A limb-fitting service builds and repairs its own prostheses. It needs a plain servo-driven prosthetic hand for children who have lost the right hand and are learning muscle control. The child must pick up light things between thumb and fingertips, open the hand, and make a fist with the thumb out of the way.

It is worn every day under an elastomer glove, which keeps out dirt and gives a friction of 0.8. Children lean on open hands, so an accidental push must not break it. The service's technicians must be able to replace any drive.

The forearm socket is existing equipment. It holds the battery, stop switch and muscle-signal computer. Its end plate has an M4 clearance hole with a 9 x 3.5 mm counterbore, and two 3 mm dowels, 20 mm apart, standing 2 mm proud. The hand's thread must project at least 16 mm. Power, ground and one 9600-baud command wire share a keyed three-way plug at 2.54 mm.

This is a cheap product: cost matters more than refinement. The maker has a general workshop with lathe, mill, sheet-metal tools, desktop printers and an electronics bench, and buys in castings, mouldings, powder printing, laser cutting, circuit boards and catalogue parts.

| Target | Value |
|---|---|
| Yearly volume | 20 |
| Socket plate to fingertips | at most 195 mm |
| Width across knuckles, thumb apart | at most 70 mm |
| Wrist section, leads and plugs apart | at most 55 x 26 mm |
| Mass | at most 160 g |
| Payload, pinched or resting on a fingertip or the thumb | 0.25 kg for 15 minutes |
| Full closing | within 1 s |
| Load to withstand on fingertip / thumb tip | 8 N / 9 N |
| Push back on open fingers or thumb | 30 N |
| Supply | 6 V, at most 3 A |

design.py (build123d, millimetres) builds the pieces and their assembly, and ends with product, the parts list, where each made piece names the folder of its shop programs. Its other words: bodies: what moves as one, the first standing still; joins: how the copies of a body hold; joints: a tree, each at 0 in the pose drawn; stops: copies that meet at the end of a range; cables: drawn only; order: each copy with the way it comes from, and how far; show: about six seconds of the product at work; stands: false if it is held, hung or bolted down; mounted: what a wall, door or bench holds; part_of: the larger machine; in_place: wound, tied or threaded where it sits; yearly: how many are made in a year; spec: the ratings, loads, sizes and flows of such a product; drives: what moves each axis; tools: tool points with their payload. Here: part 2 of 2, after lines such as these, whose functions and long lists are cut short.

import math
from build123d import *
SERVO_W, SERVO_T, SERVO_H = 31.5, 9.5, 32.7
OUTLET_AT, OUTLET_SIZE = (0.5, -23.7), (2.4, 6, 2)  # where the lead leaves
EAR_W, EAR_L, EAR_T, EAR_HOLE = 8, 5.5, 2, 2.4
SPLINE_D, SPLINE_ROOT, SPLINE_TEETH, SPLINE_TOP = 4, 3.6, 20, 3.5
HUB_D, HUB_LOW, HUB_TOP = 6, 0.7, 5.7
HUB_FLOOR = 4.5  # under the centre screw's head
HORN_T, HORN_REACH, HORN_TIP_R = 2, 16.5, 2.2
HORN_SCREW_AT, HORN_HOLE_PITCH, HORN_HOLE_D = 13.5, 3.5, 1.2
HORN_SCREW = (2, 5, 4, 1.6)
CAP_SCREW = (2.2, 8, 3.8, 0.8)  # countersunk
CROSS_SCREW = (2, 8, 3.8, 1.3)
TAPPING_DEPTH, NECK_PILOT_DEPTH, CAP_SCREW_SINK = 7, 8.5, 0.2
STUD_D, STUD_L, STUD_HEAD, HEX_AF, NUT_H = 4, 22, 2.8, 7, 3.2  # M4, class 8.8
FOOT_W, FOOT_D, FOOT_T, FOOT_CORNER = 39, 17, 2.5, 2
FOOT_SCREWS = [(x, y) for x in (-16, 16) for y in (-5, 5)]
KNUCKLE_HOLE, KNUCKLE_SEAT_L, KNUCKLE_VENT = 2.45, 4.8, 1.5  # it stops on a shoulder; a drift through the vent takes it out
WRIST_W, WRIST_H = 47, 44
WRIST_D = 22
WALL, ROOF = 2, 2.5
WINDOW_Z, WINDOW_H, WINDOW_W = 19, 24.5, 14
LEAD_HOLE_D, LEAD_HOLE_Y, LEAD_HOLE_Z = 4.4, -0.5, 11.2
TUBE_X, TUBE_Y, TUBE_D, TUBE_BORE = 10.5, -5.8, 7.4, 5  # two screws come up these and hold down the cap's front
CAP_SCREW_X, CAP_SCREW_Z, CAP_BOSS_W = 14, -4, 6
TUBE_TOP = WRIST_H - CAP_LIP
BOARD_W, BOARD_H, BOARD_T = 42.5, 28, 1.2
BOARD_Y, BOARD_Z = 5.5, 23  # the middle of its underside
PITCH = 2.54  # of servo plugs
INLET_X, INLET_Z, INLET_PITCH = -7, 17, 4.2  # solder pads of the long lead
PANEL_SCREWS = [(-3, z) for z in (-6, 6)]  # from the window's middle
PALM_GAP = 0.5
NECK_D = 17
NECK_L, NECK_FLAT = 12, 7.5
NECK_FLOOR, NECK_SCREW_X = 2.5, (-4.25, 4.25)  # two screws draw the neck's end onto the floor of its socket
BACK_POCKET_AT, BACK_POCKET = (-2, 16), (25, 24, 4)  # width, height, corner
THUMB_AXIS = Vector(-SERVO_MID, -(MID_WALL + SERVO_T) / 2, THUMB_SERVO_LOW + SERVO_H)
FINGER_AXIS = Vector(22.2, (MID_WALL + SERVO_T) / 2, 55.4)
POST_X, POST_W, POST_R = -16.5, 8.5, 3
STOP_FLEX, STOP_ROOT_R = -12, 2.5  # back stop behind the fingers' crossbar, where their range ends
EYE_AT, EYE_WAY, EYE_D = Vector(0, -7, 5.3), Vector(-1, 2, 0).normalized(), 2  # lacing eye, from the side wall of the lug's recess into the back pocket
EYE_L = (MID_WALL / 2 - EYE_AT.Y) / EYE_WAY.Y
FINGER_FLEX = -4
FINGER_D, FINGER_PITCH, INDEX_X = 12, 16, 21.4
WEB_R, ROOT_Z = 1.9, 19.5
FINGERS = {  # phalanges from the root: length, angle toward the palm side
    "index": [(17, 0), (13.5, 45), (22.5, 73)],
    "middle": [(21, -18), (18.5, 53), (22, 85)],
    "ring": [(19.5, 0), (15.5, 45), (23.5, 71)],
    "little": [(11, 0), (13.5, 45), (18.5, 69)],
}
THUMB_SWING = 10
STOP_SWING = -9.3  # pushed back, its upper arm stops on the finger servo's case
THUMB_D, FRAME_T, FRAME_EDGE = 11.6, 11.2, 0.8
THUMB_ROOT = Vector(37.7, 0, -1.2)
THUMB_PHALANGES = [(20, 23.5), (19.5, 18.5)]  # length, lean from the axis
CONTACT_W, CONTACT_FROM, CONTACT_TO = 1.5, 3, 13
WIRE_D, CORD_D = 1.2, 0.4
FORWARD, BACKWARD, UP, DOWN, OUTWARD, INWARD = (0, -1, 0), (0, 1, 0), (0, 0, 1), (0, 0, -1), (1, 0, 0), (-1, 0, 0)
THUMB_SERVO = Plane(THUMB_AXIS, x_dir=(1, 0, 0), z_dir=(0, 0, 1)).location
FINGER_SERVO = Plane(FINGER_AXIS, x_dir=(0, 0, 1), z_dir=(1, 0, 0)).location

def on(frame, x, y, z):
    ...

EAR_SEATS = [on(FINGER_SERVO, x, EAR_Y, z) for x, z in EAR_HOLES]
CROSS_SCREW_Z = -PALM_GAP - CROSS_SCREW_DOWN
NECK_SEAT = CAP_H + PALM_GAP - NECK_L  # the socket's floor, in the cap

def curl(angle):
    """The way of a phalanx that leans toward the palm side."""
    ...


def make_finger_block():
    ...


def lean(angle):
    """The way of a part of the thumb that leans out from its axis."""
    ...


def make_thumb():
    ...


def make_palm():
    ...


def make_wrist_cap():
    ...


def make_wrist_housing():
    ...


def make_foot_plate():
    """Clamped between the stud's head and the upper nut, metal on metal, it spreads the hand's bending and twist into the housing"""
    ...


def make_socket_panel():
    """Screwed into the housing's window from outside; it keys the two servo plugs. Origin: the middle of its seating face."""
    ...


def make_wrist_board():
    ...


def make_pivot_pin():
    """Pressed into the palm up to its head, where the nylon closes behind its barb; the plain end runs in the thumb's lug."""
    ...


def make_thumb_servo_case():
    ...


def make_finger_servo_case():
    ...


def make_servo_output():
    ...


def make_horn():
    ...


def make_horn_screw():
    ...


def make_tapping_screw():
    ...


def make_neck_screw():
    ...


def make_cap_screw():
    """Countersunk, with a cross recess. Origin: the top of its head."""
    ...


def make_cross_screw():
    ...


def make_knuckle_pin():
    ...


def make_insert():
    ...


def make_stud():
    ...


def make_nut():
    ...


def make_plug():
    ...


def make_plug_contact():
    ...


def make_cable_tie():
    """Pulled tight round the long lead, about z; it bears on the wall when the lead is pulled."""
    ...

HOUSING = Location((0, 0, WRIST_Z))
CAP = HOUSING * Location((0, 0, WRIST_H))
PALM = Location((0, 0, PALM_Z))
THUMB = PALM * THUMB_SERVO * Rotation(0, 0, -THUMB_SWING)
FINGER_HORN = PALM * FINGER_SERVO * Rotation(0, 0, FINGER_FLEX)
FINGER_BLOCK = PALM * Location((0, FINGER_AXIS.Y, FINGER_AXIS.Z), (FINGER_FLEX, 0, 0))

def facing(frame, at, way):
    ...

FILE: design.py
def plug_place(at, slope, roll, back=0):
    """A loose plug: its mouth points slope degrees up from +x and back toward +y, its windows look forward, rolled about its length."""
    return HOUSING * Location(at) * Rotation(0, -slope, 0) * Rotation(0, 0, back) * Rotation(90 + roll, 0, 0)


PLUGS = [plug_place((29.6, -19, 34.4), -36, 0, 22), plug_place((-25.8, 13, 81.4), 210, -25), plug_place((26, 7, -8.2), 86, 58)]

if __name__ == "__main__":
    output, horn, nut = make_servo_output(), make_horn(), make_nut()
    horn_screw, tapping_screw, insert = make_horn_screw(), make_tapping_screw(), make_insert()
    neck_screw, cap_screw, plug, contact = make_neck_screw(), make_cap_screw(), make_plug(), make_plug_contact()
    assembly = Compound(children=[
        HOUSING * make_wrist_housing(),  # Wrist housing-1
        HOUSING * make_foot_plate(),  # Foot plate-1
        HOUSING * Location((0, 0, FOOT_T)) * make_stud(),  # Stud-1
        *[HOUSING * Location((0, 0, -k * NUT_H)) * nut for k in (1, 2)],  # Nut
        HOUSING * Location((WRIST_W / 2 - WALL, 0, WINDOW_Z)) * make_socket_panel(),  # Socket panel-1
        HOUSING * Plane((0, BOARD_Y, BOARD_Z), x_dir=OUTWARD, z_dir=FORWARD).location * make_wrist_board(),  # Wrist board-1
        HOUSING * Plane((WALL - WRIST_W / 2, LEAD_HOLE_Y, LEAD_HOLE_Z), x_dir=UP, z_dir=OUTWARD).location * make_cable_tie(),  # Cable tie-1
        CAP * make_wrist_cap(),  # Wrist cap-1
        *[facing(CAP, (x, WRIST_D / 2 - CAP_SCREW_SINK, CAP_SCREW_Z), BACKWARD) * cap_screw for x in (-CAP_SCREW_X, CAP_SCREW_X)],  # Cap screw
        *[facing(HOUSING, (WRIST_W / 2 - CAP_SCREW_SINK, y, WINDOW_Z + z), OUTWARD) * cap_screw for y, z in PANEL_SCREWS],  # Cap screw
        *[facing(HOUSING, (x, y, CAP_SCREW_SINK), DOWN) * cap_screw for x, y in FOOT_SCREWS],  # Cap screw
        *[facing(HOUSING, (x, TUBE_Y, TUBE_TOP - WALL), DOWN) * tapping_screw for x in (-TUBE_X, TUBE_X)],  # Tapping screw
        PALM * make_palm(),  # Palm-1
        facing(PALM, (0, -NECK_FLAT, CROSS_SCREW_Z), FORWARD) * insert,  # Insert-1
        PALM * Plane((0, -WRIST_D / 2, CROSS_SCREW_Z), x_dir=UP, z_dir=FORWARD).location * make_cross_screw(),  # Cross screw-1
        *[facing(CAP, (x, 0, NECK_SEAT - NECK_FLOOR), DOWN) * neck_screw for x in NECK_SCREW_X],  # Neck screw
        PALM * THUMB_SERVO * make_thumb_servo_case(),  # Thumb servo case-1
        PALM * FINGER_SERVO * make_finger_servo_case(),  # Finger servo case-1
        *[facing(PALM, seat + (0, EAR_T, 0), BACKWARD) * tapping_screw for seat in EAR_SEATS],  # Tapping screw
        THUMB * make_thumb(),  # Thumb-1
        FINGER_BLOCK * make_finger_block(),  # Finger block-1
        *[place * output for place in (THUMB, FINGER_HORN)],  # Servo output
        *[place * horn for place in (THUMB, FINGER_HORN)],  # Horn
        *[place * Location((0, 0, HUB_FLOOR)) * horn_screw for place in (THUMB, FINGER_HORN)],  # Horn screw
        *[place * Location((HORN_SCREW_AT, 0, HUB_TOP)) * horn_screw for place in (THUMB, FINGER_HORN)],  # Horn screw
        *[place * Location((HORN_SCREW_AT, 0, HUB_TOP - HORN_T)) * insert for place in (THUMB, FINGER_HORN)],  # Insert
        PALM * Location((THUMB_AXIS.X, THUMB_AXIS.Y, 0)) * make_pivot_pin(),  # Pivot pin-1
        facing(PALM, (POST_X + KNUCKLE_SEAT_L, FINGER_AXIS.Y, FINGER_AXIS.Z), INWARD) * make_knuckle_pin(),  # Knuckle pin-1
        *[place * plug for place in PLUGS],  # Plug
        *[place * Location((0, y, 0)) * contact for place in PLUGS for y in (-PITCH, 0, PITCH)],  # Plug contact
    ])

# Servo leads: three wires side by side, signal, plus and ground
WIRES = ["white plastic", "#b01e32 plastic", "black plastic"]


def lead(way):
    """Three cables along way: rows of point, direction toward the signal wire, and pitch of the wires."""
    points = [Vector(row[0]) for row in way]
    cables = []
    for k, finish in zip((1, 0, -1), WIRES):
        through = []
        for i, (_, across, pitch, *heading) in enumerate(way):
            run = Vector(heading[0]) if heading else (points[i + 1] - points[i]).normalized() + (points[i] - points[i - 1]).normalized()
            run = run.normalized()
            side = (Vector(across) - run * Vector(across).dot(run)).normalized()
            through.append(["palm", list(points[i] + side * k * pitch), list(run)])
        cables.append({"d": WIRE_D, "finish": finish, "through": through})
    return cables


def free(x, y, z, across, *heading):
    """A point of a lead, in the housing's frame."""
    return (on(HOUSING, x, y, z), across, WIRE_D, *heading)


def into(plug):
    """The last rows of a lead: the wires spread to the contacts."""
    plane = Plane(plug)
    return [(on(plug, -6, 0, 0), plane.y_dir, WIRE_D * 1.2, plane.x_dir), (on(plug, 0, 0, 0), plane.y_dir, PITCH, plane.x_dir), (on(plug, CONTACT_FROM, 0, 0), plane.y_dir, PITCH, plane.x_dir)]


def out_of(servo):
    """The first row of a servo's lead, on the floor of its outlet."""
    plane = Plane(servo)
    return (on(servo, OUTLET_AT[0], OUTLET_SIZE[2] - SERVO_T / 2, OUTLET_AT[1]), plane.z_dir, WIRE_D, -plane.y_dir)


def cord(way):
    """A lacing cord through points in the palm's frame."""
    points = [on(PALM, *point) for point in way]
    runs = [(b - a).normalized() for a, b in zip(points, points[1:])]
    return {"d": CORD_D, "finish": "natural white nylon", "through": [["palm", list(p), list((a + b).normalized())] for p, a, b in zip(points, runs[:1] + runs, runs + runs[-1:])]}


def bight(at):
    """The turn of a cord round the thumb servo's lead, from the little finger's side."""
    edge, flat = LACED_ACROSS * (1.5 * WIRE_D + CORD_D), LACED_ACROSS.cross(Vector(UP)) * (WIRE_D / 2 + CORD_D)
    return [at - edge, at - edge / 2 + flat, at + edge / 2 + flat, at + edge, at + edge / 2 - flat]


# The thumb servo's lead is laced down twice, plugged in or not: beside the lug's sweep, to the eye, and below the sweep, to the neck
LACED_ACROSS, LACED_HIGH, LACED_LOW = Vector(0.6, -0.8, 0), Vector(-0.4, -12.7, EYE_AT.Z), Vector(1.5, -12.7, -PALM_GAP / 2)
LACING = [
    cord([  # from a hitch round the bar in the back pocket
        *[(-11.5, y, BACK_POCKET_AT[1] + z) for y, z in ((8.1, -1.9), (8.1, 1.6), (11.1, 1.6), (11.1, -1.6), (8, -2.4), (2.6, -2.4))],
        EYE_AT + EYE_WAY * (EYE_L + 1), EYE_AT + EYE_WAY * EYE_D, EYE_AT + (0.2, -2, 0), (0.3, -10.6, EYE_AT.Z), *bight(LACED_HIGH), (0.6, -10.6, EYE_AT.Z),
    ]),
    cord([  # in the gap between palm and cap
        *bight(LACED_LOW), *[Vector(0, -NECK_D / 2 - CORD_D, LACED_LOW.Z).rotate(Axis.Z, turn) for turn in range(30, 345, 15)], bight(LACED_LOW)[0],
    ]),
]
THUMB_LEAD = [  # below its lacing it is just long enough to reach J2
    out_of(PALM * THUMB_SERVO), free(6.3, -14.6, 70.4, (0.3, -0.4, 0.8)), free(1.6, -14.2, 66.8, (0.3, -1, 0)),
    (on(PALM, *LACED_HIGH), LACED_ACROSS, WIRE_D, DOWN), (on(PALM, *LACED_LOW), LACED_ACROSS, WIRE_D, (0.6, -0.1, -0.8)), free(6.8, -19, 51.8, (0.8, -0.1, 0.6)),
    free(14.5, -36.5, 48, (0.7, 0, 0.7)), free(20, -38.5, 43.3, (0.7, 0, 0.7)), free(22, -28.5, 40.3, (0.6, 0, 0.7)), *into(PLUGS[0]),
]
FINGER_LEAD = [  # its slack, which reaches J3, lies in the palm's pocket under the bar
    out_of(PALM * FINGER_SERVO), free(-1.5, 11.2, 111.9, OUTWARD, BACKWARD), free(-2.5, 15.2, 115.8, OUTWARD, UP), free(-4, 19.3, 119.8, OUTWARD, BACKWARD),
    free(-3.5, 23.4, 115.5, OUTWARD, DOWN), free(2, 14, 98, OUTWARD), free(6, 11.8, 83, OUTWARD), free(7.5, 5.5, 72, OUTWARD, DOWN), free(0, 5, 62.8, DOWN, INWARD),
    free(-8.5, 5.5, 72, INWARD, UP), free(-9.5, 11, 80, INWARD), free(-14.5, 13.2, 86, (-0.3, 0, -1)), *into(PLUGS[1]),
]
LONG_LEAD = [
    (on(HOUSING, INLET_X, BOARD_Y - BOARD_T, INLET_Z), DOWN, INLET_PITCH, FORWARD), free(-16, LEAD_HOLE_Y, LEAD_HOLE_Z, DOWN, INWARD),
    free(-WRIST_W / 2 + WALL, LEAD_HOLE_Y, LEAD_HOLE_Z, (0, -0.7, -0.7), INWARD), free(-28.8, -0.5, 6, FORWARD), free(-27.1, 0, -4.7, FORWARD), free(-23.8, 0, -11.5, (-0.4, -1, 0)),
    free(-13.1, 0, -27.5, (-0.4, -1, 0)), free(-7.6, 0, -37.8, (-0.4, -1, 0)), free(0, 0, -50.8, (-0.4, -1, 0)), free(11, 0, -60, FORWARD, OUTWARD),
    free(19.2, 0, -51, FORWARD), free(20.5, 1, -38.3, (-0.4, -1, 0)), free(22.2, 3, -28.3, (-0.5, -1, 0)), *into(PLUGS[2]),
]

SERVO = "thin wing servo DS-095FMD, 31.5 x 9.5 x 32.7, digital, metal gears, 6 V 1.2 A, 0.44 N m"
SERVO_PLUG = "servo plug, 3 ways at 2.54 mm, keyed, 3 A"
IVORY = "#f2dfc2 plastic"
GLOVE_FRICTION = 0.8  # the hand is worn under an elastomer glove
FINGER_PAD = Vector(INDEX_X, 0, ROOT_Z) + sum((curl(angle) * length for length, angle in FINGERS["index"]), Vector()) - curl(FINGERS["index"][-1][1]) * FINGER_D / 2
THUMB_PAD = THUMB_ROOT + sum((lean(angle) * length for length, angle in THUMB_PHALANGES), Vector()) - lean(THUMB_PHALANGES[-1][1]) * THUMB_D / 2
THUMB_AT, FINGER_AT = list(THUMB.position), list(FINGER_HORN.position)

product = {
    "name": "Two-motor myoelectric hand with rigid fingers",
    "yearly": 20,
    "pieces": {
        "Finger block": {"folder": "finger_block", "material": "PA12", "finish": IVORY},
        "Thumb": {"folder": "thumb", "material": "PA12", "finish": IVORY},
        "Palm": {"folder": "palm", "material": "PA12", "finish": IVORY},
        "Wrist cap": {"folder": "wrist_cap", "material": "PA12", "finish": IVORY},
        "Wrist housing": {"folder": "wrist_housing", "material": "PA12", "finish": IVORY},
        "Foot plate": {"folder": "foot_plate", "material": "aluminium 6061-T6", "finish": "aluminium"},
        "Socket panel": {"folder": "socket_panel", "material": "PA12", "finish": "black plastic"},
        "Wrist board": {"folder": "wrist_board", "material": "FR4", "finish": "green"},
        "Pivot pin": {"folder": "pivot_pin", "material": "stainless steel 303", "finish": "stainless steel"},
        "Knuckle pin": {"bought": "hardened dowel pin 2.5 m6 x 12, stainless C1, ISO 8734", "material": "hardened stainless steel 420, 50 HRC", "finish": "stainless steel", "grams": 0.46},
        "Thumb servo case": {"bought": SERVO, "material": "pa6, glass-filled", "finish": "black plastic", "grams": 17.3},  # its ears are snipped off at the bench
        "Finger servo case": {"bought": SERVO, "material": "pa6, glass-filled", "finish": "black plastic", "grams": 17.5},
        "Servo output": {"bought": SERVO, "material": "brass", "finish": "brass", "grams": 0.8,
                         "threads": [{"male": False, "d": HORN_SCREW[0], "pitch": 0.4, "from": [0, 0, SPLINE_TOP], "to": [0, 0, SPLINE_TOP - HORN_SCREW[1] - 0.5]}]},
        "Horn": {"bought": "single-arm horn, 16.5 mm, for a 4 mm spline of 20 teeth", "material": "pa6, glass-filled", "finish": "black plastic", "grams": 0.3},  # its outer hole is opened to 2.2 at the bench
        "Horn screw": {"bought": "ISO7045 M2x5", "finish": "blackened steel"},  # set with threadlocker, as are the cross screw and the upper nut
        "Tapping screw": {"bought": "TAPPING 2.2x8"},
        "Cap screw": {"bought": "countersunk thread-forming screw for plastics, 2.2x8", "material": "steel", "finish": "blackened steel", "grams": 0.2,
                      "threads": [{"male": True, "d": CAP_SCREW[0], "pitch": -0.98, "from": [0, 0, -CAP_SCREW[3]], "to": [0, 0, -CAP_SCREW[1]]}]},
        "Neck screw": {"bought": "TAPPING 2.9x9.5"},
        "Cross screw": {"bought": "slotted cheese head screw ISO 1207 M2x8", "material": "stainless steel", "finish": "stainless steel", "grams": 0.28,
                        "threads": [{"male": True, "d": CROSS_SCREW[0], "pitch": 0.4, "from": [0, 0, 0], "to": [0, 0, -CROSS_SCREW[1]]}]},
        "Insert": {"bought": "INSERT M2x3"},
        "Stud": {"bought": "ISO4017 M4x22", "finish": "zinc steel"},  # 9 N on the thumb bends it with 1.2 N m, 390 MPa against 640; seated on the socket's plate, it is only pulled
        "Nut": {"bought": "ISO4032 M4", "finish": "zinc steel"},  # the upper one stays on for good; the lower one goes behind the socket's plate
        "Plug": {"bought": SERVO_PLUG, "material": "pa66", "finish": "black plastic", "grams": 0.25},
        "Plug contact": {"bought": SERVO_PLUG, "material": "phosphor bronze", "finish": "gold", "grams": 0.07},
        "Cable tie": {"bought": "miniature nylon tie, 2.5 wide, 80 N, trimmed", "material": "pa66", "finish": "natural white nylon", "grams": 0.1},
    },
    "bodies": {
        "palm": ["Palm-1"],
        "thumb": ["Thumb-1", "Servo output-1", "Horn-1", "Horn screw-1", "Horn screw-3", "Insert-2"],
        "fingers": ["Finger block-1", "Servo output-2", "Horn-2", "Horn screw-2", "Horn screw-4", "Insert-3"],
    },
    "joins": [
        ["Pivot pin-1", "Palm-1", "press"], ["Knuckle pin-1", "Palm-1", "press"],
        ["Insert-1", "Palm-1", "press"], ["Insert-2", "Thumb-1", "press"], ["Insert-3", "Finger block-1", "press"],  # the inserts are knurled, and melted in with a hot tip
        ["Thumb servo case-1", "Palm-1", "glue"],  # epoxy on its back, as wing servos without ears are fitted; the label's field sets the bond line
    ],
    "joints": [
        {"name": "thumb swing", "type": "hinge", "on": "palm", "moves": "thumb", "at": THUMB_AT, "axis": DOWN, "range": [STOP_SWING - THUMB_SWING, 90 - THUMB_SWING]},
        {"name": "finger flexion", "type": "hinge", "on": "palm", "moves": "fingers", "at": FINGER_AT, "axis": OUTWARD, "range": [STOP_FLEX - FINGER_FLEX, 70 - FINGER_FLEX]},
    ],
    "stops": [
        {"joint": "finger flexion", "at": STOP_FLEX - FINGER_FLEX, "between": ["Finger block-1", "Palm-1"]},
        {"joint": "thumb swing", "at": STOP_SWING - THUMB_SWING, "between": ["Thumb-1", "Finger servo case-1"]},
    ],
    "drives": [  # peak is the servo's stall torque; rated, a third of it, and the speed are estimates
        {"joint": "thumb swing", "by": ["Thumb servo case-1", "Servo output-1"], "rated": 0.15, "peak": 0.44, "speed": 400},
        {"joint": "finger flexion", "by": ["Finger servo case-1", "Servo output-2"], "rated": 0.15, "peak": 0.44, "speed": 400},
    ],

    # One rail: 6 V, 2.4 A with both servos stalled. Battery, its fuse and its switch, which is the stop, are in the forearm socket and no part of the hand.
    # Long lead (0.25 mm2): 6 V, ground and the command wire (Mini SSC, 9600 baud) from the forearm socket's microcomputer to J1 of the wrist board.
    # Wrist board: resettable fuse, 470 uF, a switch in each servo's supply and a shunt in its return, and a 3.3 V rail of 10 mA for the controller.
    # The controller gives both pulses, between ends that are taught on the finished hand, the open ones where the stops just touch.
    # It always opens on command, at full speed but for the last 10 degrees, which it takes at 40 degrees a second; it closes at 160 degrees a second
    # until the servo draws 0.43 A (its rated torque), and eases a warm grasp to 0.32 A. A stall of 1 s, or a lasting overload, rests that servo alone for 3 s.
    # Thumb servo: 1.2 A at stall, driver and potentiometer in its case; its lead plugs into J2, the upper socket.
    # Finger servo: the same; its lead plugs into J3, the lower socket. Either plug also takes ordinary servo pulses straight from a bench controller.
    "cables": [*lead(THUMB_LEAD), *lead(FINGER_LEAD), *lead(LONG_LEAD), *LACING],
    "order": [
        {"put": ["Wrist housing-1"]},
        {"put": ["Cable tie-1"], "in_place": "tied"},
        {"put": ["Wrist board-1"], "from": UP, "travel": 40},  # it is programmed first, and the long lead is threaded through the wall, tied and soldered on above the housing
        {"put": ["Socket panel-1"], "from": OUTWARD, "travel": 5},
        {"put": ["Cap screw-3", "Cap screw-4"], "from": OUTWARD, "travel": 10},
        {"group": "thumb", "steps": [{"put": ["Thumb-1"]}, {"put": ["Insert-2"], "from": UP, "travel": 8}]},
        {"group": "fingers", "steps": [{"put": ["Finger block-1"]}, {"put": ["Insert-3"], "from": OUTWARD, "travel": 8}]},
        {"group": "hand", "steps": [
            {"put": ["Palm-1"]},
            {"put": ["Insert-1"], "from": FORWARD, "travel": 10},
            {"put": ["Thumb servo case-1", "Servo output-1"], "from": FORWARD, "travel": 15},
            {"put": ["Finger servo case-1", "Servo output-2"], "from": BACKWARD, "travel": 15},
            {"put": ["Tapping screw-3", "Tapping screw-4"], "from": BACKWARD, "travel": 12},
            {"put": ["@thumb"], "from": list(Plane(THUMB).x_dir), "travel": 25},
            {"put": ["Pivot pin-1"], "from": DOWN, "travel": 20},
            {"put": ["Horn-1"], "from": UP, "travel": 25},  # each horn goes on the nearest tooth, with its servo driven to the nominal pulse of this pose
            {"put": ["Horn screw-1", "Horn screw-3"], "from": UP, "travel": 25},
            {"put": ["@fingers"], "from": list(Plane(FINGER_BLOCK).z_dir), "travel": 15},
            {"put": ["Knuckle pin-1"], "from": INWARD, "travel": 20},
            {"put": ["Horn-2"], "from": OUTWARD, "travel": 8},
            {"put": ["Horn screw-2", "Horn screw-4"], "from": OUTWARD, "travel": 8},
            {"put": ["Wrist cap-1"], "from": DOWN, "travel": 20},
            {"put": ["Cross screw-1"], "from": FORWARD, "travel": 12},
            {"put": ["Neck screw-1", "Neck screw-2"], "from": DOWN, "travel": 20},
        ]},
        {"put": ["@hand"], "from": UP, "travel": 15},
        {"put": ["Tapping screw-1", "Tapping screw-2"], "from": DOWN, "travel": 50},
        {"put": ["Cap screw-1", "Cap screw-2"], "from": BACKWARD, "travel": 10},
        {"put": ["Stud-1"], "from": DOWN, "travel": 10},
        {"put": ["Foot plate-1"], "from": DOWN, "travel": 25},
        {"put": [f"Cap screw-{k}" for k in (5, 6, 7, 8)], "from": DOWN, "travel": 10},
        {"put": ["Nut-1"], "from": DOWN, "travel": 25},
        {"put": ["Nut-2"], "from": DOWN, "travel": 25},
        # The plugs come crimped to their leads, and arrive with them
        # Last, the thumb's lead is laced, and both joints' ends are taught over the command wire, which takes out the horns' error of up to 9 degrees
        *[{"put": [f"Plug-{k + 1}", *(f"Plug contact-{3 * k + n}" for n in (1, 2, 3))], "from": way, "travel": 10} for k, way in enumerate((OUTWARD, INWARD, OUTWARD))],
    ],
    "show": [
        {"move": {"finger flexion": -6, "thumb swing": -10}, "seconds": 0.6},
        {"move": {"thumb swing": 72}, "seconds": 1},
        {"move": {"finger flexion": 46}, "seconds": 1},
        {"move": {"finger flexion": 0}, "seconds": 0.8},
        {"move": {"thumb swing": 0}, "seconds": 0.8},
        {"move": {"finger flexion": 72}, "seconds": 1},
        {"move": {"finger flexion": 0}, "seconds": 0.8},
    ],
    "tools": [
        {"on": "Finger block-1", "at": list(on(FINGER_BLOCK, *FINGER_PAD)), "payload_kg": 0.25},
        {"on": "Thumb-1", "at": list(on(THUMB, *THUMB_PAD)), "payload_kg": 0.25},
    ],
    "spec": {
        "grams": 143,
        "volts": 6,
        "mates": [["Stud-1", "M4"]],
        "loads": [  # the forces at stall and a push from outside, which the frame must bear; no drive holds them for long
            {"on": "Finger block-1", "newtons": 8, "way": [0, 0.7, 0.7], "at": list(on(FINGER_BLOCK, *FINGER_PAD))},
            {"on": "Thumb-1", "newtons": 9, "way": BACKWARD, "at": list(on(THUMB, *THUMB_PAD))},
            {"joint": "finger flexion", "newtons": 30},  # leaning on the open fingers: 130 N on the back stop, 140 N on the knuckle pin
            {"joint": "thumb swing", "newtons": 30},  # leaning on the open thumb
        ],
    },
    "stands": False,
    "mounted": ["Stud-1"],
    "part_of": "myoelectric forearm prosthesis",
}
